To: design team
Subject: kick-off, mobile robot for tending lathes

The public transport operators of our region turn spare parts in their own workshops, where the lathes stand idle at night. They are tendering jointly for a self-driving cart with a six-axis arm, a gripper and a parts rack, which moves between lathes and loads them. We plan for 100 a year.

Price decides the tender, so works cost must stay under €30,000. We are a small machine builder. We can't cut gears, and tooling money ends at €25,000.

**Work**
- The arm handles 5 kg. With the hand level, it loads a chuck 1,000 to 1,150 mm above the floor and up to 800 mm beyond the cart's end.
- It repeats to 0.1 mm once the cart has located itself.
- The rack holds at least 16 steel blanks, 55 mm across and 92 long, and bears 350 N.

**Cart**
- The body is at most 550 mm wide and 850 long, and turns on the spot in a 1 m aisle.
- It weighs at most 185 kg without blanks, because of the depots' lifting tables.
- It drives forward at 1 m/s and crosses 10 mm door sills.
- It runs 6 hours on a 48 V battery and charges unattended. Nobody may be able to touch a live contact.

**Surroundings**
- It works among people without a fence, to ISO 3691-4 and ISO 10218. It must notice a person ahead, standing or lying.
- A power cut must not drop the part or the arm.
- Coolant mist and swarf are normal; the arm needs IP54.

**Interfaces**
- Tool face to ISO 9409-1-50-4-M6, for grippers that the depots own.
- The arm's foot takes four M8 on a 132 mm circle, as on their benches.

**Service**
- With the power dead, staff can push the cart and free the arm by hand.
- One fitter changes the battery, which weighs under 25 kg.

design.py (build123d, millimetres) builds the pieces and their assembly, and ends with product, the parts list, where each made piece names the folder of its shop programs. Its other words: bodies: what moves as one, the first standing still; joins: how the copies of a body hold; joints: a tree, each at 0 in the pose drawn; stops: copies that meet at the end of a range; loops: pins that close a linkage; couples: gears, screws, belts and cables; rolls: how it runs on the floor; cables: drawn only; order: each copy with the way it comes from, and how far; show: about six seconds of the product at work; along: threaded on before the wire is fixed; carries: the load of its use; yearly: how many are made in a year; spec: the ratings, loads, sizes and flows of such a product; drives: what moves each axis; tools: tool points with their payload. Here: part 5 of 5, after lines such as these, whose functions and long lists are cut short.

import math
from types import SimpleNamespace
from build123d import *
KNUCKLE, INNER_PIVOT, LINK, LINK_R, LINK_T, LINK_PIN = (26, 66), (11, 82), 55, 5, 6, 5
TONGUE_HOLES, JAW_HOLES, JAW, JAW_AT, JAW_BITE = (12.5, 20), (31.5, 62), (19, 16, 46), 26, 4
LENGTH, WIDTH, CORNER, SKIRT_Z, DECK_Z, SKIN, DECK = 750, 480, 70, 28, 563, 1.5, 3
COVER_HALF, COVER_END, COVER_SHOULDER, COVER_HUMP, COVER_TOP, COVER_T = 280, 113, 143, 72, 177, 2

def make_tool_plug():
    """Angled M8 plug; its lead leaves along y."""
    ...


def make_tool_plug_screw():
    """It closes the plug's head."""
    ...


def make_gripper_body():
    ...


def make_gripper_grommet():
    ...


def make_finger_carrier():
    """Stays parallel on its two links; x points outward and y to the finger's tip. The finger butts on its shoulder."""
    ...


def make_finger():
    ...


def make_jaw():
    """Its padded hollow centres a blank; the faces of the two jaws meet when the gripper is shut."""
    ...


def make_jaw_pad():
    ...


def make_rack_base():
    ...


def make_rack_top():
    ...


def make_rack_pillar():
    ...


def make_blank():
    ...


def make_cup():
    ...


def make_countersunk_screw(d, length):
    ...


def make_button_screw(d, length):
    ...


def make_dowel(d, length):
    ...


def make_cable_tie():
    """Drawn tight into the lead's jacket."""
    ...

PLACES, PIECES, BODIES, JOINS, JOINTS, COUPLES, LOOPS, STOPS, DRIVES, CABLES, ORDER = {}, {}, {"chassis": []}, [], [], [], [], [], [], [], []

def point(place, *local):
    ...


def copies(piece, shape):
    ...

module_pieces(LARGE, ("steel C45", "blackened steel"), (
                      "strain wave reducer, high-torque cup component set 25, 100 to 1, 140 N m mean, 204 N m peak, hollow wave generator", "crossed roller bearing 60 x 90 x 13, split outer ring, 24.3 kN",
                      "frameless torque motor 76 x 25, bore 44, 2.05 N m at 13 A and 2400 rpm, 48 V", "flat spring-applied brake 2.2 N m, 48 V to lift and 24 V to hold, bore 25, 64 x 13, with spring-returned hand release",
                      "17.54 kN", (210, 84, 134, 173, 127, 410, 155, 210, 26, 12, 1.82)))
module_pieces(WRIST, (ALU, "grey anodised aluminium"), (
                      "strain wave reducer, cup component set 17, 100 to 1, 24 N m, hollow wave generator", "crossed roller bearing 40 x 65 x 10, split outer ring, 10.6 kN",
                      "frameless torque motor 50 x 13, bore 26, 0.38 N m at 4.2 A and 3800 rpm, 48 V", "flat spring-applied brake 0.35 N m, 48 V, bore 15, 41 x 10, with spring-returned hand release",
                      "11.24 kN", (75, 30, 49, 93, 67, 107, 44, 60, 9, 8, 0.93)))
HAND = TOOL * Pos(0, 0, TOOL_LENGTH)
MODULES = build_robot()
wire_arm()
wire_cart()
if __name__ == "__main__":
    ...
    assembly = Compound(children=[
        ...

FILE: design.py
        *copies("Finger carrier", make_finger_carrier()),  # Finger carrier
        *copies("Finger", make_finger()),  # Finger
        *copies("Jaw", make_jaw()),  # Jaw
        *copies("Jaw pad", make_jaw_pad()),  # Jaw pad
        *copies("Button screw M3x10", make_button_screw(3, 10)),  # Button screw M3x10
        *copies("Dowel 5x40", make_dowel(5, 40)),  # Dowel 5x40
        *copies("Dowel 5x30", make_dowel(5, 30)),  # Dowel 5x30
        *copies("Gripper body", make_gripper_body()),  # Gripper body
        *copies("Gripper grommet", make_gripper_grommet()),  # Gripper grommet
        *copies("Countersunk screw M3x8", make_countersunk_screw(3, 8)),  # Countersunk screw M3x8
        *copies("Tool plug", make_tool_plug()),  # Tool plug
        *copies("Tool plug screw", make_tool_plug_screw()),  # Tool plug screw
        *copies("Cable tie black", make_cable_tie()),  # Cable tie black
        *copies("Cable tie white", make_cable_tie()),  # Cable tie white
        *copies("Rack base", make_rack_base()),  # Rack base
        *copies("Rack pillar", make_rack_pillar()),  # Rack pillar
        *copies("Rack top", make_rack_top()),  # Rack top
        *copies("Button screw M5x50", make_button_screw(5, 50)),  # Button screw M5x50
        *copies("Blank", make_blank()),  # Blank
        *copies("Cup", make_cup()),  # Cup
    ])

product = {
    "name": "Mobile manipulator with a 5 kg six-axis arm",
    "yearly": 100,
    "pieces": PIECES,
    "bodies": BODIES,
    "joins": JOINS,
    "joints": JOINTS,
    "stops": STOPS,
    "loops": LOOPS,
    "couples": COUPLES,
    "drives": DRIVES,
    "tools": [{"on": "Gripper yoke-1", "at": point(HAND, 0, 0, INNER_PIVOT[1] + LINK + JAW_AT + JAW[2] / 2), "payload_kg": 5}],  # oily pads hold 2 x 160 N x 0.35 = 112 N
    "rolls": {"along": [1, 0, 0], "wheels": [["right wheel", "Tyre-1"], ["left wheel", "Tyre-2"], *[[f"castor wheel {k}", f"Castor wheel-{k}"] for k in range(1, 5)]]},
    "carries": [{"on": ["Rack base-1"], "newtons": 350}],  # a full rack of steel blanks
    "cables": CABLES,
    "order": ORDER,
    "show": [
        {"move": {"roll": -400, "J6": 90, "grip": -1000}, "seconds": 1.2},
        {"move": {"J1": 134.2, "J2": 67.4, "J3": -22.7, "J4": 50.2, "J5": 145.8, "J6": 0}, "seconds": 1.5},
        {"move": {"J1": 135.5, "J2": 85.8, "J3": -22.3, "J4": 69, "J5": 144.5}, "seconds": 0.6},
        {"move": {"J1": 139.85, "J2": 77.08, "J3": -1.4, "J4": 81.18, "J5": 140.15}, "seconds": 0.6},
        {"move": {"grip": 942}, "seconds": 0.6},
        {"move": {"J2": 74.3, "J3": 0.35, "J4": 80.15, "next blank": 25}, "seconds": 0.5},
        {"move": {"J2": 77.08, "J3": -1.4, "J4": 81.18, "next blank": 0}, "seconds": 0.5},
        {"move": {"grip": -1000}, "seconds": 0.6},
        {"move": {"J1": 134.2, "J2": 67.4, "J3": -22.7, "J4": 50.2, "J5": 145.8}, "seconds": 0.5},
        {"move": {"J1": -45, "J2": 0, "J3": 0, "J4": 0, "J5": -35, "J6": -90, "grip": 0}, "seconds": 1.5}],
    "spec": {"grams": 165000,
             "size": [None, WIDTH + 2 * COVER_T + 4.4, None], "volts": 48, "watts": 330, "run_hours": 6,  # mean draw: arm 260 W, logic 50 W, travel 20 W
             "mates": [["Tool flange-1", "PCD 50"], ["Foot-1", "PCD 132"]]},
}
